**Hand-over after the customer visit: mini quadcopter that also rolls**

The customer sells pocket flying toys. Children crash them into furniture, and rotors that touch a wall end the fun. He wants a mini quadcopter that flies, and also rolls on floors, up walls and along ceilings.

**Volume and cost:** 100,000 a year. Works cost at most US$6 for the craft, without handset and lead.

**Size and mass**
- Fits a 90 mm cube in its retail box, ready to fly.
- At most 16 g, so that it does no harm when it hits someone.

**Use**
- Battery 3.7 V, average draw 4.8 W, 6 minutes of play per charge.
- Recharged within 45 minutes.
- Against a flat floor, wall or ceiling the rotors never touch, however far the craft pitches.
- The child can tell nose from tail in the air.
- The rolling gear comes off and goes back on by hand, because a rotor guard will be sold as an alternative.
- Survives a 1 m drop onto a hard floor. Parts may come loose if a child can put them back without tools.

**Surroundings:** indoors, up to 35 °C. Ages 8 and up. Electric toy safety to IEC 62115.

**Must work with what he already has**
- His 2.4 GHz handset, at 15 m indoors.
- His USB charging lead: 5 V, ending in a two-way PicoBlade plug, 1.25 mm pitch.

How it rolls, what it is made of and who supplies it are open.

---

## What 16 g and 90 mm leave

I budget 13.9 g. Wall climbing sets the thrust. With the craft tilted 45° against a wall, the vertical part of the thrust must equal the weight, so total thrust is 1.41 × 13.9 = 19.7 g, or 4.9 g a rotor. Hovering takes 3.5 g a rotor.

The 1 m drop brings 0.0139 kg × 9.81 × 1 m = 0.136 J.

## Rolling without a wheel drive

| Option | At the brief's limits | Verdict |
|---|---|---|
| Ball cage round everything | Rotor tips lie on an 84.3 mm circle; 3 mm of air all round makes 90.3 mm before any bars | too big |
| Driven wheels | Two more motors at 1.4 g make 16.7 g, and a wall still needs rotor thrust | too heavy |
| Two free wheels on an axle; the body tilts and its thrust rolls them | No motor, gear or wire added | chosen |

The motors' middles lie 11 mm under the axle and the cell's 9 mm under it, so the body hangs upright by itself.

The wheels could turn on a fixed rod, or be fixed to a rod that turns in the body. With 0.2 mm of bearing play over a 4.8 mm hub, a wheel wobbles by 1.6 mm at its rim. The same play over a 17.6 mm carrier gives 0.4 mm. So the rod turns. The price is that both wheels turn together and one skids in a bend.

## A rod between the rotors

The propellers are 32 mm across on a 37 mm square, which leaves 5 mm between discs. The 1 mm axle runs through that gap at blade height, 2 mm from each disc.

This height also keeps the wheels small. The tips reach 34.5 mm from the axle, and a 75.5 mm wheel stands 3.2 mm beyond them at every pitch angle. With blades 10 mm higher they would reach 35.9 mm, and the wheel would grow to 78 mm.

The wheel planes are 79 mm apart. The tips stay 4.3 mm from the lattice with the end float used up.

## Thrust for the wall

Brushless motors would last longer, but four three-phase drivers do not suit a US$6 craft. I take coreless brushed motors, 6 × 12 mm, 1.4 g each. A 7 × 16 mm motor scales by volume to 2.5 g, and four of them take the craft past 18 g.

At 0.22 mN m and 40,000 rpm a motor gives 0.92 W. With an assumed rotor efficiency (figure of merit) of 0.45, that lifts about 7 g. Torque and lift both go with speed squared:

| Axis | Needed | Available |
|---|---|---|
| Rotor, hover | 0.11 mN m at 28,000 rpm | see next row |
| Rotor, wall at 45° | 0.15 mN m at 33,500 rpm | 0.29 mN m before friction, at the motor's 0.5 A |
| Axle | 0.02 N mm: 0.125 N × 0.3 friction × 0.5 mm | 0.0005 N at the rim turns it |

With the cell down to 3.2 V, the motor still draws (3.2 − 2.07 V) / 2.4 Ω = 0.47 A at wall speed, or 0.28 mN m. The axle needs no ball bearings; it runs dry in nylon.

Propellers on one diagonal turn clockwise and on the other anticlockwise, so their torques cancel. White ones in front and black ones behind are meant to show the nose.

Each motor sits in a 5.91 mm land that grips its 6 mm can. Peak torque of 0.4 N mm asks for 0.13 N of friction there, and a blocked motor's 0.9 N mm for 0.3 N. Two fingers hook over the can and take the thrust.

## A wheel set that lets go

Stopping 0.136 J at a steady 8 N takes 17 mm of travel. At that load the axle bends by only about 7 mm: 4 N × (32.5 mm)³ / (3 × 130 GPa × 0.049 mm⁴). A rigid mount would break something, so the carrier clips into the canopy roof as a detent. Four barbed legs have backs at 45°. I estimate a pull-out force of 5 to 8 N, still to be tested, against a weight of 0.14 N. The same detent lets a child swap wheels for the guard.

The canopy's hooks carry the wheel set's pull too, and their hold is not yet known. With hooks alone a child could bare the cell by hand, so two screws hold the canopy as well. They rise through ears on the frame's flanks into posts on the canopy. An ear is 4 mm wide and 1.1 mm thick, and its screw sits 1.25 mm out: 45 MPa × 0.81 mm³ / 1.25 mm = 29 N, or 58 N for both, against the wheel set's 8 N. The canopy's posts, on a 0.7 mm PP wall, may give first and are still to be worked out. Screws, ears and posts weigh 0.12 g.

The rod must outlast the clip. At 8 N each side carries 4 N on a 32.5 mm lever: 130 N mm / 0.098 mm³ = 1,320 MPa. Pultruded carbon takes about 1,650 MPa. A steel rod would weigh 0.48 g against 0.09 g.

## Cell, board and wires

6 minutes at 4.8 W is 0.48 W h, which is 130 mAh at 3.7 V. A 100 mAh cell gives 4.6 minutes. The 3.4 g cell lies on foam tape above an X-shaped board, with 0.9 mm under the bonnet for swelling.

- Motor leads leave the cans below, rise between two rails at each arm's end and run inward to the board. No wire crosses a moving joint.
- The antenna is about 29 mm of wire, led up and forward over the cell. A trace on the board's middle would lie under the cell's foil.
- The battery plug carries 2.5 A, so the controller must hold motor current to 2.3 A and stop a blocked motor.
- Charging works only with the power switch off. The charger sits under the tail.

## Pieces and how they are made

At 100,000 a year moulding wins, and the cost aim rules out slides and long core pins. Every moulding has to release along one line.

| Piece | Material | Process | What it asks of the shape |
|---|---|---|---|
| Frame | PA6 | injection moulding | finger hooks formed from below, through the motor seats |
| Canopy | PP, a fifth lighter than PA6 | injection moulding | windows pierced vertically |
| Axle carrier | PA6 | injection moulding | bore open below in the middle, above at the ends |
| Wheels, collars | PA6 | injection moulding | parted at mid-thickness |
| Propellers | PA6, two hands, two colours | injection moulding | hollow-bottomed blades, about 0.5 mm thick |
| Board | FR4, 0.8 mm | etched, placed, reflowed | four screw holes |
| Cell pad | foam tape | die cut | flat outline |
| Axle | carbon fibre | bought rod, cut to 77.4 mm | chamfered ends |

Motors, cell with plug, sockets, switch and six 1.2 × 3.5 mm screws are bought.

## Building and mending

1. Snap the motors into the frame from above.
2. Lay in the soldered board, drive four screws, solder motor leads and antenna.
3. Stick down pad and cell, and plug the cell in.
4. Snap on the canopy. Turned back to front, a rib lands on the battery plug before the hooks can latch. Drive two screws into it from below.
5. Press on the propellers.
6. Build the wheel set apart: rod through carrier, collars glued against a shim, wheels pressed on. Snap it in.

Propellers and wheel set come off by hand. The cell is reached by pulling off the propellers, undoing the canopy's two screws and freeing its hooks. A motor has to be unsoldered.

## Check against the brief

| Target | Verdict |
|---|---|
| 90 mm cube | met: 80.3 × 75.5 × 75.5 mm |
| 16 g | to be weighed: 13.9 g budgeted; piece estimates add up to 14.6 g, which leaves 1.4 g for the larger cell, its canopy and the changes listed below |
| Flies; rolls on floor, wall, ceiling | to be tested; about 28 g of lift at 3.7 V, less as the cell empties; a 16 g craft needs 22.6 g on the wall |
| Rotors clear of flat surfaces | met in steady rolling: about 3 mm after bearing play; rim flex to be tested. Not met in a knock from about 0.85 m/s, where the rod bends |
| 3.7 V, 4.8 W, 6 min | voltage met; draw to be tested; time not met, since the sum leaves no reserve and at 1.3 A the cell yields less than 130 mAh. It must be larger, sized by a discharge test; that costs weight and charging time |
| Charge in 45 min | to be tested: 130 mAh / 0.26 A = 30 min, plus the taper; longer with the larger cell at that current |
| Nose from tail | to be tested, since turning blades blur: white propellers in front; if they don't show, the canopy's nose must be white too |
| Gear off and on by hand | to be tested: 5 to 8 N estimated |
| 1 m drop | not met upside down, where the rod breaks; upright to be tested: the wheel set should unclip, but 0.136 J − ½ × 8 N × 7 mm = 0.108 J is left for the frame's feet; falls on nose, tail or one wheel to be worked out |
| 35 °C, IEC 62115 | to be tested: the screwed canopy under a child's pull (58 N by the sum for its ears), board and cell temperature, blocked motor, the blades on a test finger |
| Handset at 15 m | to be tested, once the customer names its protocol |
| Customer's charging lead | met in fit: two-way PicoBlade socket, 1.25 mm, at the tail; the lead's polarity is to be asked |
| US$6 | not costed; served by brushed motors, undriven wheels and moulds without slides |

Weak spots, all still open:
- In an upside-down fall the body presses the carrier into the roof, so the clip cannot let go and the rod breaks: at 10 N it has taken ½ × 10 N × 9 mm = 0.045 J of the 0.136 J. The wheel set must give way this way up too, before the rod breaks, and go back on by hand. How is still to be worked out and drop-tested, and it may then come loose in lesser knocks.

- A chair leg fits between the wheels and reaches the rotors. The craft needs a bow in front of them, unless the customer, still to be asked, settles for flat surfaces. A child's finger reaches them too: the blades must be blunt and supple enough not to cut it at full speed, which may cost lift.
- Nothing guards the charging socket. It needs a flap, or the customer's word that it may stay bare.
- In a knock, 3 mm of bend in the rod takes only ½ × 3.4 N × 3 mm = 0.005 J, and the rotors touch a flat wall. The rod must be stiffer or the wheels larger.

The model that follows has none of these changes yet, nor a larger cell with a canopy to fit. All of them hold up its release.

design.py (build123d, millimetres) builds the pieces and their assembly, and ends with product, the parts list, where each made piece names the folder of its shop programs. Its other words: bodies: what moves as one, the first standing still; joins: how the copies of a body hold; joints: a tree, each at 0 in the pose drawn; rolls: how it runs on the floor; cables: drawn only; order: each copy with the way it comes from, and how far; show: about six seconds of the product at work; along: threaded on before the wire is fixed; yearly: how many are made in a year; spec: the ratings, loads, sizes and flows of such a product; drives: what moves each axis; balances: it walks, flies, swims or balances. Part 1 of 2:

FILE: design.py
"""A nano quadcopter that hangs under the axle of two lattice wheels.

x runs along the axle and the nose points to -y. The body's heights are measured from the axle.
"""
import math
from functools import cache

from build123d import *


# ---- Layout
MOTOR_PITCH = 37
ARM_REACH = MOTOR_PITCH / math.sqrt(2)
WHEEL_D = 75.5
TRACK = 79
AXLE_HEIGHT = WHEEL_D / 2
WHEEL_TURN = {-1: -20, 1: 19}  # each wheel's straight spokes, from upright toward the tail
# name: side in x, side in y, hand (+1 anticlockwise from above), blade angle, colours of the plus and minus leads
ROTORS = {
    "front left": (1, -1, -1, 67, ("red", "blue")),
    "front right": (-1, -1, 1, -33, ("white", "black")),
    "rear right": (-1, 1, -1, 70, ("red", "blue")),
    "rear left": (1, 1, 1, -40, ("white", "black")),
}
CORNERS = [rotor[:2] for rotor in ROTORS.values()]
DRAFT = 1
BORE_DRAFT = 0.55
CRUSH = 0.06  # three flats in a bore that is pressed onto a rod take up the scatter of moulding
SHUT_DRAFT = 3  # where the halves of a mould close on each other

# ---- Coreless motor 6 x 12
MOTOR_D = 6
MOTOR_L = 12
MOTOR_TOP = -5.05
MOTOR_BOTTOM = MOTOR_TOP - MOTOR_L
MOTOR_NOSE_D, MOTOR_NOSE_H = 2.2, 0.3
CAN_WALL, END_CAP_T, BEARING_GAP = 0.25, 1, 0.03
MAGNET_D, MAGNET_TOP, MAGNET_BOTTOM = 4.2, -1.2, -9.2
WINDING_D, WINDING_T, WINDING_TOP, WINDING_BOTTOM, COMMUTATOR_D = 5, 0.3, -0.9, -10, 1.6
SHAFT_D, SHAFT_OUT = 0.8, 4
LEAD_D, LEAD_SPREAD = 0.5, 0.7

# ---- Frame
FRAME_WALL = 0.7
FRAME_TOP = -12.3
BOARD_T = 0.8
BOARD_TOP = -12.8
BOARD_SEAT = BOARD_TOP - BOARD_T
FRAME_BOTTOM = BOARD_SEAT - FRAME_WALL
BELLY_BOTTOM = -16.2
BELLY_W, BELLY_L = 15.2, 22.7
BELLY_VENTS = (1.4, 5, 3.4, 4)  # width, length, pitch, count
BELLY_VENT_Y = 5
BOARD_PLAY, BOARD_LEAD = 0.15, 0.25
BOARD_W, BOARD_L, BOARD_R = 16, 22, 0.8
BOARD_ARM_W, BOARD_ARM_END = 3.5, 18.6
BOARD_NOSE_W, BOARD_NOSE_END = 7, -16.5
BOARD_TAIL_W, BOARD_TAIL_END = 9.2, 17.8
RIM = BOARD_PLAY + FRAME_WALL
ARM_HALF = BOARD_ARM_W / 2 + RIM
RAIL_END_HALF, RAIL_END, RAIL_T = 1.9, 22.6, 1.1
BEAD_OUT, BEAD_BOTTOM, BEAD_FROM = 0.2, -13.1, 10.3  # along each arm's flank
LUG_D, LUG_REACH = 1.2, 19
SCREW_REACH = 13.5
SCREW_D, SCREW_L, SCREW_PITCH, SCREW_HEAD_D, SCREW_HEAD_H = 1.2, 3.5, 0.25, 2, 0.6
SCREW_PILOT, SCREW_CLEAR = 0.95, 1.45
BOSS_D, BOSS_BOTTOM = 2.8, -16.6

# ---- Motor holder: x points out along the arm
HOLDER_BORE, HOLDER_GRIP = MOTOR_D - 0.09, 2.9  # a slit land without draft grips the can of a 6 mm motor
COLLAR_D, COLLAR_BOTTOM, COLLAR_STEP = 9, -13.8, 0.12
SLEEVE_D = 7.4
FOOT_BOTTOM = -20.7
FOOT_SIDE = [(3.9, -16.9), (2.5, -17.8), (1.6, -18), (1.15, -18.7), (1.05, FOOT_BOTTOM)]  # half width, height
ARCH_W, ARCH_TOP = 3.4, -15.6
TOE_TOP, TOE_GAP, TOE_W = -19.8, 4.4, 2.8
COLLAR_GAP_W, COLLAR_GAP_D = 3.4, 7.65
TONGUE_TOP, SLIT_W, SLIT_BOTTOM = -14.4, 0.6, -15.25
FINGER_TOP = -4.1
FINGER_CATCH = MOTOR_TOP + 0.2  # the heads close over the longest can
FINGER_SECTIONS = [(FRAME_TOP, 2.3, 2.75, 3.95), (FINGER_TOP - 0.3, 1.25, 3.35, 3.8)]  # height, half width, x at the edge, x at the spine
FINGER_HEAD_D, FINGER_HEAD_X = 1.25, 3.15
RIB_ANGLE, RIB_W, RIB_REACH, RIB_TOP = 46, 1.3, 3.7, -9.9
BLOCK_ANGLE, BLOCK_W, BLOCK_EDGE, BLOCK_TOP = 33, 1.4, -11.8, -10.8
POST_W, POST_TOP = 0.7, -10.2

# ---- Canopy: half outlines (x, y) from nose to tail
CANOPY_WALL = 0.7
BELT_Z, SHOULDER_Z, BONNET_Z, ROOF_Z = -7.8, -5.1, -4.7, -1.9
CORNER_R = 2
BELT = [(0, -18), (3.5, -17.1), (6.9, -15.9), (8.7, -10.6), (8.7, 0), (8.9, 12.5), (8.6, 16.6), (5.3, 17.9), (0, 18.3)]
SHOULDER = [(0, -13.7), (3.6, -12.9), (7.7, -11.4), (8.3, -9.4), (8.3, 0), (8.5, 11.6), (8.1, 15.2), (5.1, 16.3), (0, 16.8)]
BONNET = [(0, -10.6), (3.7, -10.1), (7.3, -8.9), (8, -7.6), (8.1, 0), (8.1, 10.8), (7.5, 13.8), (4.9, 15), (0, 15.4)]
# cabin levels: height, y of the windscreen's middle, then its corner and the outline to the tail
CABIN = [(-5, -10.6, [(7.4, -8.7), (7.9, -7), (7.9, 4), (6.3, 15), (4.6, 15.6)]),
         (-3.1, -6.2, [(6.1, -5), (6.5, -4), (6.5, 3), (5.4, 9.6), (4.2, 10)]),
         (ROOF_Z, -3.4, [(5.2, -2.6), (5.6, -2), (5.6, 2), (4.8, 3.2), (4, 3.4)])]
PANE = [(0, -9.6), (3.4, -9.3), (6.7, -8.1), (5, -3.4), (2.6, -3.8), (0, -3.9)]
PANE_DEPTH = 0.15
PANEL = [(0, -18.1), (3.3, -17.25), (3.7, -9.6), (0, -9.9)]  # raised along the middle of the bonnet
PANEL_RISE = 0.25
BUMPER = [(0, -18.2), (3.4, -17.35), (3.4, -16.9), (0, -17.7)]
BUMPER_BOTTOM = -9.5
DECK_W = 7
DECK = [(3.4, ROOF_Z), (9.6, -3.9), (12.5, -4.4), (16, -5.6), (19, -7.3)]  # y, z along the middle of the sunken rear deck
DECK_CROWN_R = 30
LOUVRES, LOUVRE_RISE = 4, 0.4
WINDOWS = [
    [(1.9, -4.5), (2.9, -4.4), (3.3, -8.7), (2.05, -8.9)],  # windscreen, inner slot
    [(3.8, -4.2), (4.6, -4.1), (5.8, -7.7), (4.7, -8.2)],  # windscreen, outer slot
    [(1.4, -13.5), (3.3, -13.1), (4.1, -15.8), (0.8, -16.6)],  # bonnet, inner
    [(4.35, -12.6), (7.4, -11.1), (6.3, -15), (5.2, -15.6)],  # bonnet, outer
    [(5.9, -1.6), (7.5, -5.6), (7.5, 3.6), (5.9, 1.6)],  # door
    [(5.7, 6), (7.4, 8.6), (6.3, 13.6)],  # quarter
]
MIDDLE_WINDOWS = [(1.2, -8.9, -4.5), (3, 11.2, 12.3), (4.6, 14.8, 16.2)]  # width, from y, to y
SIDE_ARCHES = [[(-21, FRAME_TOP), (-21, -11.2), (-11.6, -11.2), (-10.4, -8.7), (-6.6, -8.7), (-3.6, FRAME_TOP)],
               [(5, FRAME_TOP), (7.8, -10.3), (13.2, -10.3), (14.6, FRAME_TOP)]]  # y, z
NOSE_ARCH = (3.7, 3.4, BUMPER_BOTTOM)  # half width below, half width above, top
TAIL_ARCH = (6.2, 4.1, -9.2)
KEY_W, KEY_Y, KEY_T, KEY_BOTTOM = 6, 14.2, 0.7, -9.1  # back to front, this rib lands on the battery plug before a hook can latch
HOOKS = {-1: (15.7, -10.2, 5.4), 1: (17.5, -11, 5.2)}  # front and rear: place along the arm, top, reach of the bracket from the arm's middle
HOOK_W, HOOK_T, HOOK_BOTTOM, BRACKET_W, BRACKET_T = 2, 1.1, -15.6, 1.2, 1.2
HOOK_BARB, HOOK_PLAY, HOOK_DROP = 0.45, 0.05, 0.15  # under the arm, beside it and below it
HOOK_CATCH = FRAME_BOTTOM - HOOK_DROP
# Two screws from below hold the canopy as well, so that no child bares the cell by hand: ears on the frame, posts on the canopy
EAR_ROOT, EAR_TIP, EAR_SCREW_X, EAR_HALF, EAR_T = 8.5, 11.5, 10.1, 2, 1.1
POST_HALF, CANOPY_POST_TOP, CANOPY_PILOT_TOP = 1.4, -8.8, -9.6

# ---- Axle and its carrier
AXLE_D, AXLE_CHAMFER = 1, 0.2
CARRIER_L, CARRIER_D, CARRIER_END = 17.6, 2.4, 1.8
CARRIER_BORE = 1.2
SADDLE_L, SADDLE_W, SADDLE_TOP, SADDLE_SEAT = 9.8, 3, -0.55, -1.2
LEG_FROM, LEG_TO = 0.75, 4
WELL_BOTTOM, LEG_BOTTOM, LEG_T, LEG_BARB, LEG_PLAY, LEG_END_PLAY = -4, -5.05, 0.52, 0.4, 0.06, 0.15
LEG_BACK = 45  # degrees between the barbs' backs and the pull, so that the wheel set comes off for the rotor guard
LEG_RAMP = LEG_BARB / math.tan(math.radians(LEG_BACK))
LEG_CATCH = WELL_BOTTOM + LEG_PLAY - LEG_RAMP
AXLE_COLLAR_D, AXLE_COLLAR_L, END_FLOAT = 2.5, 2.2, 0.2
AXLE_COLLAR_BORE, AXLE_COLLAR_LEAD = AXLE_D + 0.1, 0.2  # the gap takes the glue

# ---- Wheel: z points inward along the axle
HOOP_W, HOOP_T, SPOKE_D, KNOT_D = 1.1, 0.85, 0.85, 0.95
HOOP_R = (WHEEL_D - HOOP_T) / 2
SQUARE_R, FORK_R, FORK_ANGLE = 20.1, 22.4, 15
HUB_D, HUB_T = 5.2, 1.3
HUB_BOSS_D, HUB_BOSS_L = 2.2, 5.6
GUSSET_T, GUSSET_H = 0.65, 3
HUB_BORE, HUB_LEAD, HUB_FLOOR = 0.97, 0.5, 0.8
AXLE_L = TRACK - 2 * HUB_FLOOR

# ---- Propeller: z = 0 is the plane of the blades
PROP_D = 32
PROP_Z = 0
PROP_HUB_D, PROP_HUB_BOTTOM, PROP_DOME_Z = 3, -4.4, 1
PROP_BORE, PROP_LEAD = 0.82, 2  # only the flats grip, so that fingers can press it on and pull it off
BLADE_LAND, BLADE_CAMBER, BLADE_RISE = 0.22, 0.07, 0.01
# A cambered plate, hollow underneath, with both edges tapered: place from trailing to leading edge, share of the full thickness
AEROFOIL = [(-1, 0), (-0.7, 0.7), (-0.3, 1), (0.2, 1), (0.6, 1), (0.85, 0.7), (1, 0)]
# radius, width seen from above, pitch angle, thickness; the thinnest that fills in the mould
BLADE = [(0.6, 2.2, 28, 0.7), (2.4, 2.8, 27, 0.6), (4.6, 3.5, 24, 0.55), (7, 4, 21, 0.54), (9.4, 4.1, 18, 0.54), (11.6, 3.9, 16, 0.54),
         (13.4, 3.3, 15, 0.53), (14.7, 2.5, 14, 0.47), (15.6, 1.5, 13, 0.36), (PROP_D / 2, 0.6, 13, 0.28)]

# ---- Cell, sockets and switch
# The pad lies on bare board and carries three quarters of the cell's flat face. The parts beside it, 0.55 high at most, stand under the cell's round edges.
PAD_W, PAD_L, PAD_T, PAD_R, PAD_Y = 9.4, 19.6, 1, 1, 1.6
CELL_W, CELL_L, CELL_T, CELL_Y = 15, 23, 5.5, 1.5  # the whole pack; the canopy leaves it 0.9 to swell
CELL_BOTTOM = BOARD_TOP + PAD_T
CELL_LEAD_D = 0.75  # AWG 26, thin wall
SOCKET_WALL = 0.45
BATTERY_SOCKET_AT = (-0.9, -14.1)
BATTERY_SOCKET_W, BATTERY_SOCKET_L, BATTERY_SOCKET_H, BATTERY_PITCH = 4.15, 3.4, 3.6, 1.25  # Hirose DF13, two ways
PINS_BEHIND, PLUG_FLOOR, PLUG_TOP, PLUG_L = 0.5, 1, 5.3, 2.2
PLUG_GRIP = 0.03
CONTACT_D, CONTACT_H = 0.8, 4.4
CHARGE_SOCKET_MOUTH = 18
CHARGE_SOCKET_W, CHARGE_SOCKET_L, CHARGE_SOCKET_H, CHARGE_PITCH = 4.25, 4.2, 3.4, 1.25  # Molex PicoBlade 53261, two ways
CHARGE_WING_SPAN, CHARGE_WING_L, CHARGE_WING_H, CHARGE_WING_BACK, CHARGE_TAB_T = 7.65, 2.8, 2.8, 0.4, 0.25
SWITCH_AT = (0, -8.6)
SWITCH_L, SWITCH_W, SWITCH_H = 6.7, 2.7, 1.4
SLIDER_L, SLIDER_W, SLIDER_H, SLIDER_TRAVEL = 1.3, 0.8, 2, 1.5
LEAD_PAD_REACH = 10.9
ANTENNA_PAD = (-3.5, 13.7)
# Wires, as place and heading
ANTENNA_WAY = [((-4.2, 13.8, -7.8), (-0.2, 0, 1)), ((-5, 11.3, -5.4), (-0.1, -1, 0.2)), ((-5.1, 4, -4.9), (0, -1, 0)), ((-5.1, -8.6, -5.8), (0, -1, -0.1))]
CELL_LEADS = {
    "black": [((-0.8, -11.5, -6.2), (0.4, 0.9, 0.1)), ((3.5, -10, -6.5), (0.8, -0.4, -0.5)), ((4.6, -10.7, -8.6), (0.1, 0.1, -1)), ((4.8, -10, -10.1), (0.1, 0.7, -0.7))],
    "red": [((0.8, -11.9, -6.2), (0.6, 0.8, 0.1)), ((3.8, -11, -6.5), (0.9, -0.4, -0.2)), ((5.8, -11.2, -8.7), (0.2, 0.3, -0.9)), ((5.6, -10, -10.3), (-0.4, 0.8, -0.5))],
}

UP = (Align.CENTER, Align.CENTER, Align.MIN)
DOWN = (Align.CENTER, Align.CENTER, Align.MAX)


def level(z):
    return Plane.XY.offset(z)


def on_arm(along, across, sx=1, sy=1):
    """A point on the arm toward (sx, sy); across is positive toward the craft's flank."""
    return sx * (along + across) / math.sqrt(2), sy * (along - across) / math.sqrt(2)


def both_sides(half):
    """A whole outline from its right half."""
    return [*half, *((-x, y) for x, y in reversed(half) if x)]


def anticlockwise(points):
    turning = sum(a[0] * b[1] - b[0] * a[1] for a, b in zip(points, [*points[1:], points[0]]))
    return list(points) if turning > 0 else list(points[::-1])


def inset(points, by):
    """The outline moved inward, corner for corner."""
    points, moved = [Vector(*p) for p in anticlockwise(points)], []
    for a, b, c in zip([points[-1], *points], points, [*points[1:], points[0]]):
        m, n = (Vector(0, 0, 1).cross(edge).normalized() for edge in (b - a, c - b))
        moved.append(tuple(b + (m + n) * (by / (1 + m.dot(n))))[:2])
    return moved


def outline(points, plane, radius=0):
    with BuildSketch(plane) as sketch:
        Polygon(*anticlockwise(points), align=None)
        if radius:
            fillet(sketch.vertices(), radius)
    return sketch.sketch


def prism(points, start, end, draft=DRAFT):
    """An upright prism that narrows from start to end."""
    with BuildPart() as part:
        loft([outline(points, level(start)), outline(inset(points, abs(end - start) * math.tan(math.radians(draft))), level(end))], ruled=True)
    return part.part


def oblong(x0, x1, y0, y1):
    return [(x0, y0), (x1, y0), (x1, y1), (x0, y1)]


def gripping_bore(bore_d, rod_d, depth, lead):
    """It runs up from its mouth at z = 0, where a cone leads the rod in."""
    with BuildPart() as bore:
        with BuildSketch():
            Circle(bore_d / 2)
            RegularPolygon(rod_d / 2 - CRUSH, 3, major_radius=False, mode=Mode.INTERSECT)
        extrude(amount=depth)
        Cone(rod_d / 2 + 0.15, rod_d / 2 - 0.15, lead, align=UP)
    return bore.part


# ---- Frame and board

def cross_outline(grow, nose=True, tail=True):
    """The board's X, grown all round."""
    side, end, half, tip = BOARD_W / 2 + grow, BOARD_L / 2 + grow, BOARD_ARM_W / 2 + grow, BOARD_ARM_END + grow
    rear = [(side, side - half * math.sqrt(2)), on_arm(tip, half), on_arm(tip, -half), (end - half * math.sqrt(2), end)]
    points = [(x, -y) for x, y in reversed(rear)] + rear
    if nose:
        points = [(BOARD_NOSE_W / 2 + grow, BOARD_NOSE_END - grow), (BOARD_NOSE_W / 2 + grow, -end), *points]
    if tail:
        points += [(BOARD_TAIL_W / 2 + grow, end), (BOARD_TAIL_W / 2 + grow, BOARD_TAIL_END + grow)]
    return both_sides(points)


def belly_outline(wall):
    side, end, nose = BELLY_W / 2 - wall, BELLY_L / 2 - wall, BOARD_NOSE_W / 2 + RIM - wall
    return both_sides([(nose, BOARD_NOSE_END - RIM + wall), (nose, -end), (side, -end), (side, end)])


def rail_outline(wall, start, sx, sy):
    root = BOARD_ARM_END
    half = lambda along: ARM_HALF - 0.1 + (RAIL_END_HALF - ARM_HALF + 0.1) * (along - root) / (RAIL_END - root) - wall
    return [on_arm(along, side * half(along), sx, sy) for along, side in ((start, 1), (RAIL_END, 1), (RAIL_END, -1), (start, -1))]


def holder_places():
    return PolarLocations(ARM_REACH, 4, 45)


@cache
def collar_gaps():
    """The gaps between collar and can, and the slits beside the feet below them."""
    tongue = COLLAR_GAP_W / 2 - SLIT_W
    waist = COLLAR_GAP_D / 2 - (FRAME_TOP - COLLAR_BOTTOM) * math.tan(math.radians(BORE_DRAFT))
    foot = waist - (COLLAR_BOTTOM - SLIT_BOTTOM) * math.tan(math.radians(SHUT_DRAFT))
    with BuildPart() as gaps:
        revolve(outline([(0, FRAME_TOP), (COLLAR_GAP_D / 2, FRAME_TOP), (waist, COLLAR_BOTTOM), (foot, SLIT_BOTTOM), (0, SLIT_BOTTOM)], Plane.XZ), Axis.Z)
        add(prism(oblong(-COLLAR_GAP_W / 2, COLLAR_GAP_W / 2, -COLLAR_D / 2, COLLAR_D / 2), FRAME_TOP, SLIT_BOTTOM, BORE_DRAFT), mode=Mode.INTERSECT)
        add(prism(oblong(-tongue, tongue, -COLLAR_D / 2, COLLAR_D / 2), SLIT_BOTTOM, TONGUE_TOP), mode=Mode.SUBTRACT)
    return gaps.part


@cache
def toe_room():
    with BuildPart() as room:
        with BuildSketch(level(MOTOR_BOTTOM)):
            Circle(HOLDER_BORE / 2)
            Rectangle(TOE_W, COLLAR_D, mode=Mode.INTERSECT)
        extrude(amount=TOE_TOP - MOTOR_BOTTOM, taper=SHUT_DRAFT)
    return room.part


def finger_band():
    """The band through both fingers in which the seat is moulded from below, up to their heads."""
    top = FINGER_SECTIONS[-1][1] - 0.1
    bottom = top + (FINGER_CATCH - FOOT_BOTTOM) * math.tan(math.radians(SHUT_DRAFT))
    with BuildPart() as band:
        extrude(outline(both_sides([(top, FINGER_CATCH), (bottom, FOOT_BOTTOM)]), Plane.YZ), MOTOR_D, both=True)
    return band.part


@cache
def seat_from_above():
    grip, top, bore = MOTOR_BOTTOM + HOLDER_GRIP, FINGER_TOP + 1, HOLDER_BORE / 2
    with BuildPart() as seat:
        revolve(outline([(0, MOTOR_BOTTOM), (bore, MOTOR_BOTTOM), (bore, grip), (bore + (top - grip) * math.tan(math.radians(BORE_DRAFT)), top), (0, top)], Plane.XZ), Axis.Z)
        add(finger_band(), mode=Mode.SUBTRACT)
    return seat.part


@cache
def seat_from_below():
    """It narrows upward, so that the fingers' tips steady the can."""
    rise = FINGER_CATCH - FOOT_BOTTOM
    with BuildPart() as seat:
        with Locations((0, 0, FOOT_BOTTOM)):
            Cone(HOLDER_BORE / 2 + rise * math.tan(math.radians(BORE_DRAFT)), HOLDER_BORE / 2, rise, align=UP)
        add(finger_band(), mode=Mode.INTERSECT)
    return seat.part


def collar_block():
    """It slopes from the collar's rim up to the finger."""
    inner, outer = HOLDER_BORE / 2 + 0.15, COLLAR_D / 2 - 0.1
    with BuildPart() as block:
        add(prism(oblong(inner, outer, -BLOCK_W / 2, BLOCK_W / 2), FRAME_TOP, BLOCK_TOP))
        extrude(outline([(outer, BLOCK_EDGE), (outer, BLOCK_TOP), (RIB_REACH - 0.1, BLOCK_TOP)], Plane.XZ), BLOCK_W, both=True, mode=Mode.SUBTRACT)
    return block.part


@cache
def motor_holder():
    with BuildPart() as holder:
        # sleeve, cut away to two feet
        with BuildSketch(level(COLLAR_BOTTOM)):
            Circle(SLEEVE_D / 2)
        extrude(amount=FOOT_BOTTOM - COLLAR_BOTTOM, taper=BORE_DRAFT)
        extrude(outline(both_sides([(FOOT_SIDE[0][0], FRAME_TOP), *FOOT_SIDE]), Plane.XZ), COLLAR_D, both=True, mode=Mode.INTERSECT)
        arch = both_sides([(ARCH_W / 2 - 0.1, ARCH_TOP), (ARCH_W / 2 + 0.2, FOOT_BOTTOM - 1)])
        extrude(outline(arch, Plane.YZ, 0.9), COLLAR_D, both=True, mode=Mode.SUBTRACT)
        with BuildSketch(level(FRAME_TOP)):
            Circle(COLLAR_D / 2)
        extrude(amount=BEAD_BOTTOM - FRAME_TOP, taper=DRAFT)
        with BuildSketch(level(BEAD_BOTTOM)):
            Circle(COLLAR_D / 2 - COLLAR_STEP)
        extrude(amount=COLLAR_BOTTOM - BEAD_BOTTOM, taper=DRAFT)
        # two tapered fingers
        for way in (1, -1):
            sections = []
            for z, half, edge, spine in FINGER_SECTIONS:
                with BuildSketch(level(z)) as section:
                    with BuildLine():
                        ThreePointArc((way * edge, -half), (way * spine, 0), (way * edge, half))
                        Polyline((way * edge, half), (way * 1.5, half), (way * 1.5, -half), (way * edge, -half))
                    make_face()
                sections.append(section.sketch)
            loft(sections, ruled=True)
        # ribs beside the fingers, and the post that takes the rotor guard
        for angle in (RIB_ANGLE, -RIB_ANGLE, 180 + RIB_ANGLE, 180 - RIB_ANGLE):
            add(prism(oblong(2.5, RIB_REACH, -RIB_W / 2, RIB_W / 2), FRAME_TOP, RIB_TOP).rotate(Axis.Z, angle))
        for angle in (BLOCK_ANGLE, -BLOCK_ANGLE):
            add(collar_block().rotate(Axis.Z, angle))
        add(prism(oblong(3.5, COLLAR_D / 2 - 0.05, -POST_W / 2, POST_W / 2), FRAME_TOP, POST_TOP))
        # the can's seat; what is left of the sleeve below it is its ledge
        add(seat_from_above(), mode=Mode.SUBTRACT)
        add(seat_from_below(), mode=Mode.SUBTRACT)
        add(collar_gaps(), mode=Mode.SUBTRACT)
        add(toe_room(), mode=Mode.SUBTRACT)
        with Locations((0, 0, TOE_TOP)):
            Box(TOE_W + 1, TOE_GAP, 2, align=DOWN, mode=Mode.SUBTRACT)
        # the fingers' heads hook over the can, and a funnel between them lets it spread them
        with Locations((FINGER_HEAD_X, 0, FINGER_CATCH), (-FINGER_HEAD_X, 0, FINGER_CATCH)):
            Cylinder(FINGER_HEAD_D / 2, FINGER_TOP - FINGER_CATCH, align=UP)
        with Locations((0, 0, FINGER_CATCH)):
            Cone(FINGER_HEAD_X - FINGER_HEAD_D / 2 - 0.1, MOTOR_D / 2 + 0.05, FINGER_TOP - FINGER_CATCH, align=UP, mode=Mode.SUBTRACT)
    return holder.part


@cache
def frame_pockets():
    """All that is sunk into the frame from above."""
    tail = BOARD_TAIL_W / 2 + BOARD_R  # the gap in the rim clears the round roots of the board's tail
    with BuildPart() as pockets:
        seat = [(BOARD_PLAY + BOARD_LEAD, FRAME_TOP), (BOARD_PLAY, FRAME_TOP - 0.4), (BOARD_PLAY - 0.02, BOARD_SEAT)]
        loft([outline(cross_outline(grow, tail=False), level(z), BOARD_R) for grow, z in seat], ruled=True)
        extrude(outline(belly_outline(FRAME_WALL + 0.05), level(BOARD_SEAT), BOARD_R), BELLY_BOTTOM + FRAME_WALL - BOARD_SEAT, taper=DRAFT)
        add(prism(oblong(-tail, tail, BOARD_L / 2 - 1, BOARD_L / 2 + 2), FRAME_TOP, BOARD_SEAT, SHUT_DRAFT))
        with BuildSketch(level(BOARD_SEAT)):
            with PolarLocations(SCREW_REACH, 4, 45):
                Circle(SCREW_PILOT / 2)
        extrude(amount=BOSS_BOTTOM - BOARD_SEAT)
    return pockets.part


def screw_ear(side, half, end):
    """A block on the craft's flank, from the frame's top edge up or down to end."""
    points = [(EAR_ROOT, -half), (EAR_TIP - 0.7, -half), (EAR_TIP, 0.7 - half), (EAR_TIP, half - 0.7), (EAR_TIP - 0.7, half), (EAR_ROOT, half)]
    return prism([(side * x, y) for x, y in points], FRAME_TOP, end)


@cache
def make_frame():
    vent_w, vent_l, vent_pitch, vents = BELLY_VENTS
    with BuildPart() as frame:
        extrude(outline(cross_outline(RIM, nose=False, tail=False), level(FRAME_TOP), 0.9), FRAME_BOTTOM - FRAME_TOP, taper=DRAFT)
        extrude(outline(belly_outline(0), level(FRAME_TOP), 0.9), BELLY_BOTTOM - FRAME_TOP, taper=DRAFT)
        fillet(frame.edges().group_by(Axis.Z)[0], 0.4)
        with BuildSketch(level(FRAME_BOTTOM)):
            with PolarLocations(SCREW_REACH, 4, 45):
                Circle(BOSS_D / 2)
        extrude(amount=BOSS_BOTTOM - FRAME_BOTTOM, taper=2 * DRAFT)
        fillet(frame.edges().group_by(Axis.Z)[0], 0.4)
        # each arm ends in two rails, and the motor's leads come up between them
        for sx, sy in CORNERS:
            add(prism(rail_outline(0, BOARD_ARM_END, sx, sy), FRAME_TOP, COLLAR_BOTTOM))
            add(prism(rail_outline(RAIL_T, BOARD_ARM_END + RIM, sx, sy), COLLAR_BOTTOM, FRAME_TOP), mode=Mode.SUBTRACT)
            # a bead runs along the arm's flank and ends in a round lug
            add(prism([on_arm(*p, sx, sy) for p in oblong(BEAD_FROM, LUG_REACH, ARM_HALF - 0.3, ARM_HALF + BEAD_OUT)], FRAME_TOP, BEAD_BOTTOM))
            with BuildSketch(level(FRAME_TOP)):
                with Locations(on_arm(LUG_REACH, ARM_HALF - 0.1, sx, sy)):
                    Circle(LUG_D / 2)
            extrude(amount=COLLAR_BOTTOM + 0.2 - FRAME_TOP, taper=2 * DRAFT)
        with holder_places():
            add(motor_holder())
        # an ear on each flank for the canopy's screw
        for side in (1, -1):
            add(screw_ear(side, EAR_HALF, FRAME_TOP - EAR_T))
        with Locations((EAR_SCREW_X, 0, FRAME_TOP), (-EAR_SCREW_X, 0, FRAME_TOP)):
            Cylinder(SCREW_CLEAR / 2, 3 * EAR_T, mode=Mode.SUBTRACT)
        add(frame_pockets(), mode=Mode.SUBTRACT)
        with BuildSketch(level(BELLY_BOTTOM)):
            with Locations((0, BELLY_VENT_Y)):
                with GridLocations(vent_pitch, 0, vents, 1):
                    SlotOverall(vent_l, vent_w, rotation=90)
            with Locations(SWITCH_AT):
                RectangleRounded(SLIDER_L + SLIDER_TRAVEL + 1, SLIDER_W + 1, 0.4)
        extrude(amount=FRAME_WALL, taper=2 * DRAFT, mode=Mode.SUBTRACT)
    return frame.part


def make_flight_board():
    with BuildPart() as board:
        extrude(outline(cross_outline(0), Plane.XY, BOARD_R), BOARD_T)
        with PolarLocations(SCREW_REACH, 4, 45):
            Hole(SCREW_CLEAR / 2)
    return board.part


# ---- Canopy

def cabin_level(z, nose, half, wall):
    points = inset(both_sides([(0, nose), *half]), wall)
    with BuildSketch(level(z - wall)) as sketch:
        with BuildLine():
            ThreePointArc(points[-1], points[0], points[1])
            Polyline(*points[1:])
        make_face()
    return sketch.sketch


def cabin(wall=0, sunk=0):
    return Solid.make_loft([cabin_level(z - sunk, nose, half, wall).wire() for z, nose, half in CABIN], ruled=True)


def deck_channel(wall):
    """The trough between the buttresses, with a crowned floor. Outside, its slope is stepped into louvres."""
    (y0, z0), (y1, z1) = DECK[:2]
    floor = [(y, z - wall) for y, z in DECK]
    if not wall:
        step_y, step_z = (y1 - y0) / LOUVRES, (z1 - z0) / LOUVRES
        louvres = [p for k in range(LOUVRES) for p in ((y0 + k * step_y, z0 + k * step_z), (y0 + (k + 0.8) * step_y, z0 + (k + 0.8) * step_z + LOUVRE_RISE))]
        floor = louvres + floor[1:]
    with BuildPart() as channel:
        crown = Axis((0, 0, -DECK_CROWN_R), (0, 1, 0))
        revolve(outline([(y0 - 0.5, 0), *floor, (DECK[-1][0], 0)], Plane.YZ).rotate(crown, -20), crown, 40)
        half = DECK_W / 2 + wall
        add(prism(oblong(-half - 0.3, half + 0.3, 0, 22), 0, -9, SHUT_DRAFT), mode=Mode.INTERSECT)
    return channel.part


def body_level(half, z, by):
    """The outline moved inward, with its four outer corners blended."""
    points = inset(both_sides(half), by)
    with BuildSketch(level(z)) as sketch:
        Polygon(*points, align=None)
        corners = [(way * x, y) for x, y in (half[2], half[6]) for way in (1, -1)]
        fillet([sketch.vertices().sort_by_distance(corner)[0] for corner in corners], CORNER_R - by)
    return sketch.sketch


@cache
def lower_body(wall=0, rise=0):
    flare = (BELT_Z - wall - HOOK_CATCH) * math.tan(math.radians(SHUT_DRAFT))
    levels = [(HOOK_CATCH, BELT, wall - flare), (BELT_Z - wall, BELT, wall), (SHOULDER_Z - wall, SHOULDER, wall), (BONNET_Z - wall, BONNET, wall)]
    return Solid.make_loft([body_level(half, z + rise, by).wire() for z, half, by in levels], ruled=True)


@cache
def canopy_body(wall=0):
    """The canopy as a solid, down to the hooks' catches; with a wall, the room inside it."""
    with BuildPart() as body:
        add(lower_body(wall))
        add(cabin(wall))
        add(deck_channel(wall), mode=Mode.SUBTRACT)
    return body.part


def canopy_well():
    """The well under the roof whose lower edge the carrier's barbs catch."""
    x, y = LEG_TO + LEG_END_PLAY + CANOPY_WALL, SADDLE_W / 2 + LEG_PLAY + CANOPY_WALL
    return prism(oblong(-x, x, -y - 0.05, y + 0.05), ROOF_Z - 0.4, WELL_BOTTOM)


@cache
def canopy_skin():
    """The outside with its raised and sunken details, less all that is pierced from above."""
    with BuildPart() as skin:
        add(canopy_body())
        add(prism(both_sides(PANE), 0, BONNET_Z + 0.05, SHUT_DRAFT) - cabin(sunk=PANE_DEPTH), mode=Mode.SUBTRACT)
        add(prism(both_sides(BUMPER), BUMPER_BOTTOM, BELT_Z + 0.2, SHUT_DRAFT))
        add(prism(both_sides(PANEL), BELT_Z - 0.3, ROOF_Z) & lower_body(rise=PANEL_RISE))
        # three ribs on the roof seat the carrier
        inner, outer, end = LEG_FROM - LEG_END_PLAY - 0.06, LEG_TO + LEG_END_PLAY + 0.06, SADDLE_L / 2 + 0.1
        for x0, x1 in ((-inner, inner), (outer, end), (-end, -outer)):
            add(prism(oblong(x0, x1, -SADDLE_W / 2 - 0.3, SADDLE_W / 2 + 0.3), ROOF_Z - 0.1, SADDLE_SEAT, SHUT_DRAFT))
        for way in (1, -1):
            for window in WINDOWS:
                add(prism(inset([(way * x, y) for x, y in window], -0.1), -1.5, BELT_Z - 0.8, 2 * DRAFT), mode=Mode.SUBTRACT)
            slot = oblong(way * (LEG_FROM - LEG_END_PLAY), way * (LEG_TO + LEG_END_PLAY), -SADDLE_W / 2 - LEG_PLAY, SADDLE_W / 2 + LEG_PLAY)
            add(prism(slot, WELL_BOTTOM - 0.05, 0, -DRAFT), mode=Mode.SUBTRACT)
        for width, y0, y1 in MIDDLE_WINDOWS:
            add(prism(inset(oblong(-width / 2, width / 2, y0, y1), -0.1), -1.5, BELT_Z, 2 * DRAFT), mode=Mode.SUBTRACT)
    return skin.part


@cache
def canopy_room():
    with BuildPart() as room:
        add(canopy_body(CANOPY_WALL))
        add(canopy_well(), mode=Mode.SUBTRACT)
        add(prism(oblong(-KEY_W / 2, KEY_W / 2, KEY_Y - KEY_T / 2, KEY_Y + KEY_T / 2), BONNET_Z - 0.3, KEY_BOTTOM, BORE_DRAFT), mode=Mode.SUBTRACT)
    return room.part


@cache
def canopy_arches():
    """All that is cut from the skirt's lower edge."""
    with BuildPart() as arches:
        with Locations((0, 0, FRAME_TOP)):
            Box(30, 44, FRAME_TOP - HOOK_CATCH + 1, align=DOWN)
        for arch in SIDE_ARCHES:
            extrude(outline(arch, Plane.YZ), 15, both=True)
        for (below, above, top), y in ((NOSE_ARCH, -18), (TAIL_ARCH, 19)):
            extrude(outline(both_sides([(below, FRAME_TOP), (above, top)]), Plane.XZ.offset(-y)), 3, both=True)
    return arches.part


def hook_plan(sx, sy, inner, outer, half=HOOK_W / 2):
    along = HOOKS[sy][0]
    return [on_arm(a, -across, sx, sy) for a, across in oblong(along - half, along + half, inner, outer)]


@cache
def canopy_hook(sx, sy):
    """A bracket from the skirt, a post beside the arm, and a barb under it."""
    _, top, reach = HOOKS[sy]
    inner, outer = ARM_HALF + HOOK_PLAY, ARM_HALF + HOOK_PLAY + HOOK_T
    with BuildPart() as hook:
        post = [(HOOK_CATCH, 0), (top - 0.4, 0.04), (top, 0.2)]
        loft([outline(inset(hook_plan(sx, sy, inner, outer), by), level(z), 0.45 - by) for z, by in post], ruled=True)
        add(prism(hook_plan(sx, sy, inner + 0.4, reach, BRACKET_W / 2), top - BRACKET_T, top - 0.1))
        barb = [(HOOK_CATCH, 0, 0), (HOOK_CATCH - 0.25, 0.04, 0.02), (HOOK_BOTTOM + 0.3, 0.46, 0.1), (HOOK_BOTTOM, 0.68, 0.2)]
        loft([outline(hook_plan(sx, sy, inner - HOOK_BARB + lead, outer - by, HOOK_W / 2 + 0.2 - by), level(z), 0.3) for z, lead, by in barb], ruled=True)
    return hook.part


@cache
def make_canopy():
    with BuildPart() as canopy:
        add(canopy_skin())
        add(canopy_room(), mode=Mode.SUBTRACT)
        add(canopy_arches(), mode=Mode.SUBTRACT)
        for sx, sy in CORNERS:
            add(canopy_hook(sx, sy))
        # a post on each flank takes a screw from below
        for side in (1, -1):
            add(screw_ear(side, POST_HALF, CANOPY_POST_TOP))
        with Locations((EAR_SCREW_X, 0, FRAME_TOP), (-EAR_SCREW_X, 0, FRAME_TOP)):
            Cylinder(SCREW_PILOT / 2, CANOPY_PILOT_TOP - FRAME_TOP, align=UP, mode=Mode.SUBTRACT)
    return canopy.part


# ---- Wheel set

def carrier_slot_end(z):
    """Where the bore's lower opening gives way to the upper ones."""
    return CARRIER_L / 2 - CARRIER_END - z * math.tan(math.radians(2 * SHUT_DRAFT))


def leg_face(end, top, bottom):
    """A leg (x, z) seen from the nose. It narrows downward, since the halves of the mould close along its edges."""
    (x0, z0), (x1, z1) = (((SADDLE_SEAT - z) * math.tan(math.radians(SHUT_DRAFT)), z) for z in (top, bottom))
    return [(end * x, z) for x, z in ((LEG_FROM + x0, z0), (LEG_TO - x0, z0), (LEG_TO - x1, z1), (LEG_FROM + x1, z1))]


@cache
def make_axle_carrier():
    side, bore = SADDLE_W / 2, CARRIER_BORE / 2
    leg = [(side - LEG_T - 0.08, SADDLE_TOP), (side, SADDLE_TOP), (side, LEG_CATCH + LEG_RAMP), (side + LEG_BARB, LEG_CATCH),
           (side + LEG_BARB, LEG_CATCH - 0.08), (side - 0.05, LEG_BOTTOM), (side - LEG_T + 0.02, LEG_BOTTOM)]
    with BuildPart() as carrier:
        # four barbed legs
        for way in (1, -1):
            extrude(outline([(way * y, z) for y, z in leg], Plane.YZ), SADDLE_L / 2, both=True)
        extrude([outline(leg_face(end, 0, LEG_BOTTOM - 1), Plane.XZ).face() for end in (1, -1)], SADDLE_W, both=True, mode=Mode.INTERSECT)
        # tube and saddle
        Cylinder(CARRIER_D / 2, CARRIER_L, rotation=(0, 90, 0))
        add(prism(oblong(-SADDLE_L / 2, SADDLE_L / 2, -side, side), SADDLE_TOP, SADDLE_SEAT))
        Box(SADDLE_L, CARRIER_D, -SADDLE_TOP, align=DOWN)
        # the bore is open below in the middle and above at the ends, so that it needs no core pin
        Cylinder(bore, CARRIER_L, rotation=(0, 90, 0), mode=Mode.SUBTRACT)
        extrude(outline(both_sides([(carrier_slot_end(0), 0), (carrier_slot_end(-2), -2)]), Plane.XZ), bore, both=True, mode=Mode.SUBTRACT)
        for way in (1, -1):
            notch = [(carrier_slot_end(0), 0), (carrier_slot_end(2), 2), (CARRIER_L, 2), (CARRIER_L, 0)]
            extrude(outline([(way * x, z) for x, z in notch], Plane.XZ), bore, both=True, mode=Mode.SUBTRACT)
    return carrier.part


def make_axle():
    with BuildPart() as axle:
        Cylinder(AXLE_D / 2, AXLE_L)
        chamfer(axle.edges().filter_by(GeomType.CIRCLE), AXLE_CHAMFER)
    return axle.part


def make_axle_collar():
    bore, rim, half = AXLE_COLLAR_BORE / 2, AXLE_COLLAR_D / 2, AXLE_COLLAR_L / 2
    profile = [(bore, half - AXLE_COLLAR_LEAD), (bore + AXLE_COLLAR_LEAD, half), (rim - 0.3, half), (rim - 0.02, half - 0.35)]
    with BuildPart() as collar:
        revolve(outline([*profile, (rim, 0), *((r, -z) for r, z in reversed(profile))], Plane.XZ), Axis.Z)
    return collar.part


def wheel_bars():
    """The ends of each bar of the lattice."""
    polar = lambda r, angle: Vector(r, 0).rotate(Axis.Z, angle)
    for a in range(0, 360, 90):
        yield polar(HUB_D / 2 - 1, a), polar(HOOP_R, a)
        yield polar(SQUARE_R, a), polar(SQUARE_R, a + 90)
        yield polar(HUB_D / 2 - 1, a + 45), polar(FORK_R, a + 45)
        for way in (1, -1):
            yield polar(FORK_R, a + 45), polar(HOOP_R, a + 45 + way * FORK_ANGLE)


@cache
def make_wheel():
    with BuildPart() as wheel:
        with BuildSketch(Plane.XZ.rotated((0, 0, FORK_ANGLE))):
            with Locations((HOOP_R, 0)):
                SlotOverall(HOOP_W, HOOP_T, rotation=90)
        revolve(axis=Axis.Z)
        for r, start in ((SQUARE_R, 0), (FORK_R, 45)):
            with PolarLocations(r, 4, start):
                Sphere(KNOT_D / 2)
        add([Solid.make_cylinder(SPOKE_D / 2, (b - a).length, Plane(a, x_dir=(0, 0, 1), z_dir=b - a)) for a, b in wheel_bars()])
        hub = [(0, -HUB_T / 2), (HUB_D / 2 - 0.3, -HUB_T / 2), (HUB_D / 2, 0), (HUB_D / 2 - 0.3, HUB_T / 2), (HUB_BOSS_D / 2 + 0.08, HUB_T / 2),
               (HUB_BOSS_D / 2, HUB_BOSS_L), (0, HUB_BOSS_L)]
        revolve(outline(hub, Plane.XZ), Axis.Z)
        gusset = both_sides([(HUB_D / 2 + 0.5, 0), (HUB_D / 2 + 0.4, 0.35), (HUB_BOSS_D / 2 - 0.1, GUSSET_H)])
        for plane in (Plane.XZ, Plane.YZ):
            extrude(outline(gusset, plane), GUSSET_T / 2, both=True)
        with Locations(Plane(origin=(0, 0, HUB_BOSS_L), z_dir=(0, 0, -1))):
            add(gripping_bore(HUB_BORE, AXLE_D, HUB_BOSS_L - HUB_FLOOR, HUB_LEAD), mode=Mode.SUBTRACT)
    return wheel.part


# ---- Propellers

def blade_point(radius, width, pitch, across):
    """A point (y, z) of an anticlockwise blade's camber line; across runs from -1 at the trailing edge to 1 at the leading edge."""
    y = across * width / 2
    return y, BLADE_RISE * radius + y * math.tan(math.radians(pitch)) + BLADE_CAMBER * width * (1 - across ** 2)


@cache
def make_propeller_ccw():
    with BuildPart() as blade:
        for radius, width, pitch, thick in BLADE:
            line = [(blade_point(radius, width, pitch, across), BLADE_LAND + share * (thick - BLADE_LAND)) for across, share in AEROFOIL]
            upper, lower = ([(y, z + way * t / 2) for (y, z), t in line] for way in (1, -1))
            with BuildSketch(Plane.YZ.offset(radius)):
                with BuildLine():
                    Spline(*upper)
                    Line(upper[-1], lower[-1])
                    Spline(*lower[::-1])
                    Line(lower[0], upper[0])
                make_face()
        loft()
    hub = PROP_HUB_D / 2
    with BuildPart() as propeller:
        with BuildSketch(Plane.XZ):
            with BuildLine():
                Polyline((0, PROP_DOME_Z + hub), (0, PROP_HUB_BOTTOM), (hub - 0.08, PROP_HUB_BOTTOM), (hub, -PROP_DOME_Z - 0.2), (hub, PROP_DOME_Z))
                RadiusArc((hub, PROP_DOME_Z), (0, PROP_DOME_Z + hub), -hub)
            make_face()
        revolve(axis=Axis.Z)
        with PolarLocations(0, 2):
            add(blade.part)
        with Locations((0, 0, PROP_HUB_BOTTOM)):
            add(gripping_bore(PROP_BORE, SHAFT_D, MOTOR_TOP + SHAFT_OUT - PROP_Z - PROP_HUB_BOTTOM, PROP_LEAD), mode=Mode.SUBTRACT)
    return propeller.part


@cache
def make_propeller_cw():
    with BuildPart() as propeller:
        add(make_propeller_ccw())
        mirror(about=Plane.XZ, mode=Mode.REPLACE)
    return propeller.part


def make_cell_pad():
    with BuildPart() as pad:
        with BuildSketch():
            RectangleRounded(PAD_W, PAD_L, PAD_R)
        extrude(amount=PAD_T)
    return pad.part


# ---- Bought parts

def make_motor_can():
    """Steel shell, bearing tube with its bronze bushes, ring magnet and brush cap."""
    can, tube, bush, magnet = MOTOR_D / 2, MOTOR_NOSE_D / 2, SHAFT_D / 2 + BEARING_GAP, MAGNET_D / 2
    cap = END_CAP_T - MOTOR_L
    with BuildPart() as motor:
        Cylinder(can, MOTOR_L, align=DOWN)
        fillet(motor.edges().group_by(Axis.Z)[-1], 0.25)
        chamfer(motor.edges().group_by(Axis.Z)[0], 0.1)
        Cylinder(tube, MOTOR_NOSE_H, align=UP)
        room = [(0, MOTOR_NOSE_H), (bush, MOTOR_NOSE_H), (bush, MAGNET_BOTTOM), (magnet, MAGNET_BOTTOM), (magnet, MAGNET_TOP), (tube, MAGNET_TOP),
                (tube, -2 * CAN_WALL), (can - CAN_WALL, -2 * CAN_WALL), (can - CAN_WALL, cap), (0, cap)]
        revolve(outline(room, Plane.XZ), Axis.Z, mode=Mode.SUBTRACT)
    return motor.part


def make_motor_shaft():
    """Shaft, commutator and hollow winding."""
    shaft, winding, commutator, tail = SHAFT_D / 2, WINDING_D / 2, COMMUTATOR_D / 2, END_CAP_T - MOTOR_L + BEARING_GAP
    profile = [(0, SHAFT_OUT), (shaft - 0.1, SHAFT_OUT), (shaft, SHAFT_OUT - 0.1), (shaft, MAGNET_BOTTOM - 0.1), (commutator, MAGNET_BOTTOM - 0.1),
               (winding - WINDING_T, MAGNET_BOTTOM - 0.4), (winding - WINDING_T, WINDING_TOP), (winding, WINDING_TOP), (winding, WINDING_BOTTOM),
               (commutator, WINDING_BOTTOM), (commutator, tail + 0.2), (shaft, tail), (0, tail)]
    with BuildPart() as armature:
        revolve(outline(profile, Plane.XZ), Axis.Z)
    return armature.part


def make_board_screw():
    with BuildPart() as screw:
        Cylinder(SCREW_HEAD_D / 2, SCREW_HEAD_H, align=UP)
        fillet(screw.edges().group_by(Axis.Z)[-1], 0.25)
        with BuildSketch(level(SCREW_HEAD_H)):
            Rectangle(1.2, 0.3)
            Rectangle(0.3, 1.2)
        extrude(amount=-0.4, mode=Mode.SUBTRACT)
        Cylinder(SCREW_D / 2, SCREW_L, align=DOWN)
        chamfer(screw.edges().group_by(Axis.Z)[0], 0.2)
    return screw.part


def make_cell():
    """A pouch 21 long, with its protection board under the tape at the front."""
    with BuildPart() as cell:
        Box(CELL_W, CELL_L, CELL_T, align=UP)
        fillet(cell.edges().filter_by(Axis.Y), 0.3 * CELL_T)
        fillet(cell.faces().sort_by(Axis.Y)[0].edges(), 1.3)
        fillet(cell.faces().sort_by(Axis.Y)[-1].edges(), 1)
    return cell.part


def battery_pins(z=0):
    return [(side * BATTERY_PITCH / 2, PINS_BEHIND, z) for side in (-1, 1)]


def make_battery_socket():
    with BuildPart() as socket:
        Box(BATTERY_SOCKET_W, BATTERY_SOCKET_L, BATTERY_SOCKET_H, align=UP)
        with Locations((0, 0, PLUG_FLOOR)):
            Box(BATTERY_SOCKET_W - 2 * SOCKET_WALL, BATTERY_SOCKET_L - 2 * SOCKET_WALL, BATTERY_SOCKET_H, align=UP, mode=Mode.SUBTRACT)
        with Locations(battery_pins()):
            Box(0.6, 2 * BATTERY_SOCKET_L, 0.35, align=UP, mode=Mode.SUBTRACT)
            Hole(CONTACT_D / 2)
    return socket.part


def make_battery_contact():
    """A pin of the socket, with the lead's crimp contact on it."""
    with BuildPart() as contact:
        Cylinder(CONTACT_D / 2, CONTACT_H, align=UP)
        chamfer(contact.edges().group_by(Axis.Z)[-1], 0.1)
    return contact.part


def make_battery_plug():
    """Its heights are measured from the board."""
    inside = BATTERY_SOCKET_L - 2 * SOCKET_WALL
    with BuildPart() as plug:
        with Locations((0, 0, PLUG_FLOOR)):
            Box(BATTERY_SOCKET_W - 2 * SOCKET_WALL + PLUG_GRIP, inside + PLUG_GRIP, BATTERY_SOCKET_H - PLUG_FLOOR, align=UP)
        with Locations((0, PINS_BEHIND, BATTERY_SOCKET_H)):
            Box(BATTERY_SOCKET_W, PLUG_L, PLUG_TOP - BATTERY_SOCKET_H, align=UP)
        with Locations(battery_pins(PLUG_TOP)):
            CounterBoreHole(CONTACT_D / 2, CELL_LEAD_D / 2 + 0.2, PLUG_TOP - CONTACT_H)
    return plug.part


def make_charging_socket():
    """The mouth lies at y = 0 and faces +y. A wing on each side holds a solder tab."""
    behind = (Align.CENTER, Align.MAX, Align.MIN)
    with BuildPart() as socket:
        Box(CHARGE_SOCKET_W, CHARGE_SOCKET_L, CHARGE_SOCKET_H, align=behind)
        with Locations((0, -CHARGE_WING_BACK, 0)):
            Box(CHARGE_WING_SPAN - 1, CHARGE_WING_L, CHARGE_WING_H, align=behind)
            Box(CHARGE_WING_SPAN, CHARGE_WING_L, CHARGE_TAB_T, align=behind)
            with GridLocations(CHARGE_SOCKET_W + 1.2, 0, 2, 1):
                Box(CHARGE_TAB_T, 0.5, CHARGE_WING_H, align=behind, mode=Mode.SUBTRACT)
        with Locations((0, 0, SOCKET_WALL)):
            Box(CHARGE_SOCKET_W - 2 * SOCKET_WALL, CHARGE_SOCKET_L - 1, CHARGE_SOCKET_H - 2 * SOCKET_WALL, align=behind, mode=Mode.SUBTRACT)
        Box(2 * CHARGE_PITCH, 1, SOCKET_WALL, align=behind, mode=Mode.SUBTRACT)  # the plug's key runs here
        with Locations((0, -1, CHARGE_SOCKET_H / 2)):
            with GridLocations(CHARGE_PITCH, 0, 2, 1):
                Box(0.3, CHARGE_SOCKET_L - 1.5, 0.5, align=behind)
    return socket.part


def make_switch_body():
    """It hangs under the board, whose underside is z = 0."""
    with BuildPart() as body:
        Box(SWITCH_L, SWITCH_W, SWITCH_H, align=DOWN)
        with Locations((0, 0, -0.3)):
            Box(SLIDER_L + SLIDER_TRAVEL + 1.5, SLIDER_W + 0.9, SWITCH_H - 0.6, align=DOWN, mode=Mode.SUBTRACT)
            Box(SLIDER_L + SLIDER_TRAVEL + 0.1, SLIDER_W + 0.1, SWITCH_H, align=DOWN, mode=Mode.SUBTRACT)
    return body.part


def make_switch_slider():
    with BuildPart() as slider:
        with Locations((0, 0, -0.33)):
            Box(SLIDER_L + 1.5, SLIDER_W + 0.8, SWITCH_H - 0.66, align=DOWN)
            Box(SLIDER_L, SLIDER_W, SWITCH_H + SLIDER_H - 0.33, align=DOWN)
    return slider.part


# ---- Places and wiring

def at(x, y, z):
    """A point of the body, in the product's frame."""
    return [x, y, AXLE_HEIGHT + z]


def rotor_place(name, z, turn=0):
    sx, sy = ROTORS[name][:2]
    return Location(at(sx * MOTOR_PITCH / 2, sy * MOTOR_PITCH / 2, z), (0, 0, turn))


def propeller_place(name):
    return rotor_place(name, PROP_Z, ROTORS[name][3])


def wheel_place(side):
    return Location(at(side * TRACK / 2, 0, 0), (-WHEEL_TURN[side], 0, 0)) * Rot(0, -side * 90, 0)


def motor_lead(sx, sy, side, colour):
    """From the end cap through the inner arch, up between the rails and along the arm to its pad."""
    way = [(ARM_REACH + 1.2, MOTOR_BOTTOM, -0.15, -1), (ARM_REACH - 1, -19, -1, 0), (ARM_REACH - 4.3, -16.7, -0.6, 0.8), (ARM_REACH - 5.8, -13, -0.3, 1),
           (BOARD_ARM_END - 0.4, -11.3, -1, 0.1), (SCREW_REACH + 0.6, -11.35, -1, -0.15), (LEAD_PAD_REACH, BOARD_TOP + LEAD_D / 2, -1, -0.15)]
    return {"d": LEAD_D, "finish": f"{colour} plastic",
            "through": [["body", at(*on_arm(along, side * LEAD_SPREAD, sx, sy), z), [*on_arm(out, 0, sx, sy), up]] for along, z, out, up in way]}

def cell_lead(pin, colour):
    """From its contact on the socket's pin, up through the plug and in a slack loop down to the cell's taped end."""
    contact = (BATTERY_SOCKET_AT[0] + pin[0], BATTERY_SOCKET_AT[1] + pin[1], BOARD_TOP + CONTACT_H)
    way = [(contact, (0, 0, 1)), *CELL_LEADS[colour]]
    return {"d": CELL_LEAD_D, "finish": f"{colour} plastic", "through": [["body", at(*point), list(heading)] for point, heading in way]}


def antenna():
    """About a quarter wave of wire, led up behind the cell and forward under a buttress, lifted off the foil."""
    way = [((*ANTENNA_PAD, BOARD_TOP), (0, 0, 1)), *ANTENNA_WAY]
    return {"d": LEAD_D, "finish": "black plastic", "through": [["body", at(*point), list(heading)] for point, heading in way]}


if __name__ == "__main__":
    body, header = Location(at(0, 0, 0)), Location(at(*BATTERY_SOCKET_AT, BOARD_TOP))
    can, shaft, screw, collar = make_motor_can(), make_motor_shaft(), make_board_screw(), make_axle_collar()
    assembly = Compound(children=[
        body * make_frame(),  # Frame-1
        body * make_canopy(),  # Canopy-1
        body * make_axle_carrier(),  # Axle carrier-1
        Location(at(0, 0, 0), (0, 90, 0)) * make_axle(),  # Axle-1
        *[Location(at(side * ((CARRIER_L + AXLE_COLLAR_L) / 2 + END_FLOAT), 0, 0), (0, 90, 0)) * collar for side in (-1, 1)],  # Axle collar
        *[wheel_place(side) * make_wheel() for side in (-1, 1)],  # Wheel
        *[rotor_place(name, MOTOR_TOP) * can for name in ROTORS],  # Motor can
        *[rotor_place(name, MOTOR_TOP) * shaft for name in ROTORS],  # Motor shaft
        propeller_place("front left") * make_propeller_cw(),  # White propeller CW-1
        propeller_place("front right") * make_propeller_ccw(),  # White propeller CCW-1
        propeller_place("rear right") * make_propeller_cw(),  # Black propeller CW-1
        propeller_place("rear left") * make_propeller_ccw(),  # Black propeller CCW-1
        Location(at(0, 0, BOARD_SEAT)) * make_flight_board(),  # Flight board-1
        *[Location(at(*on_arm(SCREW_REACH, 0, sx, sy), BOARD_TOP)) * screw for sx, sy in CORNERS],  # Board screw
        *[Location(at(side * EAR_SCREW_X, 0, FRAME_TOP - EAR_T), (180, 0, 0)) * screw for side in (-1, 1)],  # Canopy screw
        header * make_battery_socket(),  # Battery socket-1
        *[header * Location(pin) * make_battery_contact() for pin in battery_pins()],  # Battery contact
        header * make_battery_plug(),  # Battery plug-1
        Location(at(0, CHARGE_SOCKET_MOUTH, BOARD_TOP)) * make_charging_socket(),  # Charging socket-1
        Location(at(*SWITCH_AT, BOARD_SEAT)) * make_switch_body(),  # Switch body-1
        Location(at(SWITCH_AT[0] - SLIDER_TRAVEL / 2, SWITCH_AT[1], BOARD_SEAT)) * make_switch_slider(),  # Switch slider-1
        Location(at(0, PAD_Y, BOARD_TOP)) * make_cell_pad(),  # Cell pad-1
        Location(at(0, CELL_Y, CELL_BOTTOM)) * make_cell(),  # Cell-1
    ])

MOTOR = "coreless brushed DC motor 0612, 6 x 12 mm, shaft 0.8, 3.7 V, 0.5 A, 60000 rpm free, 2.4 ohm"
CELL = "lithium polymer pouch cell 551521, 23 long with its protection board, 3.7 V, 130 mAh, 20C, for 2C charging, leads AWG 26"
HEADER = "Hirose header DF13-2P-1.25DSA, 2 ways, 1.25 mm, upright, 2.5 A"
SWITCH = "slide switch SPDT, surface mount, 6.7 x 2.7, 1.5 mm travel, top lever"
PROPELLERS = ["White propeller CW-1", "White propeller CCW-1", "Black propeller CW-1", "Black propeller CCW-1"]
NUMBERED = list(enumerate(ROTORS, 1))
ABOVE, BELOW = [0, 0, 1], [0, 0, -1]

product = {
    "name": "Toy quadcopter drone with rolling wheels",
    "yearly": 100000,
    "pieces": {
        "Frame": {"folder": "frame", "material": "PA6", "finish": "black plastic"},
        "Canopy": {"folder": "canopy", "material": "PP", "finish": "black plastic"},
        "Axle carrier": {"folder": "axle_carrier", "material": "PA6", "finish": "black plastic"},
        "Axle collar": {"folder": "axle_collar", "material": "PA6", "finish": "black plastic"},
        "Wheel": {"folder": "wheel", "material": "PA6", "finish": "black plastic"},
        "White propeller CW": {"folder": "propeller_cw", "material": "PA6", "finish": "white plastic"},
        "White propeller CCW": {"folder": "propeller_ccw", "material": "PA6", "finish": "white plastic"},
        "Black propeller CW": {"folder": "propeller_cw", "material": "PA6", "finish": "black plastic"},
        "Black propeller CCW": {"folder": "propeller_ccw", "material": "PA6", "finish": "black plastic"},
        "Flight board": {"folder": "flight_board", "material": "FR4", "finish": "#14233f mask"},
        "Cell pad": {"folder": "cell_pad", "material": "foam", "finish": "black foam"},  # double-sided polyethylene foam tape
        "Axle": {"bought": f"pultruded carbon fibre rod {AXLE_D} x {AXLE_L:g}, cut to length, ends chamfered", "material": "carbon fibre", "finish": "#6b6b68 plastic", "grams": 0.09},
        # The motor is bought in two hands: two clockwise (red and blue leads) and two anticlockwise (white and black)
        # The can includes magnet, bronze bushes and plastic brush cap, and the shaft its copper winding and commutator
        "Motor can": {"bought": MOTOR, "material": "steel, nickel plated", "finish": "nickel", "grams": 1.15},
        "Motor shaft": {"bought": MOTOR, "material": "stainless steel", "finish": "steel", "grams": 0.25},
        "Board screw": {"bought": "tapping screw 1.2 x 3.5, pan head, cross recess", "material": "steel", "finish": "nickel", "grams": 0.03,
                        "threads": [{"male": True, "d": SCREW_D, "pitch": -SCREW_PITCH, "from": [0, 0, 0], "to": [0, 0, -SCREW_L]}]},
        "Canopy screw": {"bought": "tapping screw 1.2 x 3.5, pan head, cross recess", "material": "steel", "finish": "nickel", "grams": 0.03,
                         "threads": [{"male": True, "d": SCREW_D, "pitch": -SCREW_PITCH, "from": [0, 0, 0], "to": [0, 0, -SCREW_L]}]},
        # Sockets, plug and switch have housings of their makers' own nylons, and contacts and solder tabs of plated copper alloy
        "Battery socket": {"bought": HEADER, "material": "PA6", "finish": "#f2efe6 plastic", "grams": 0.04},
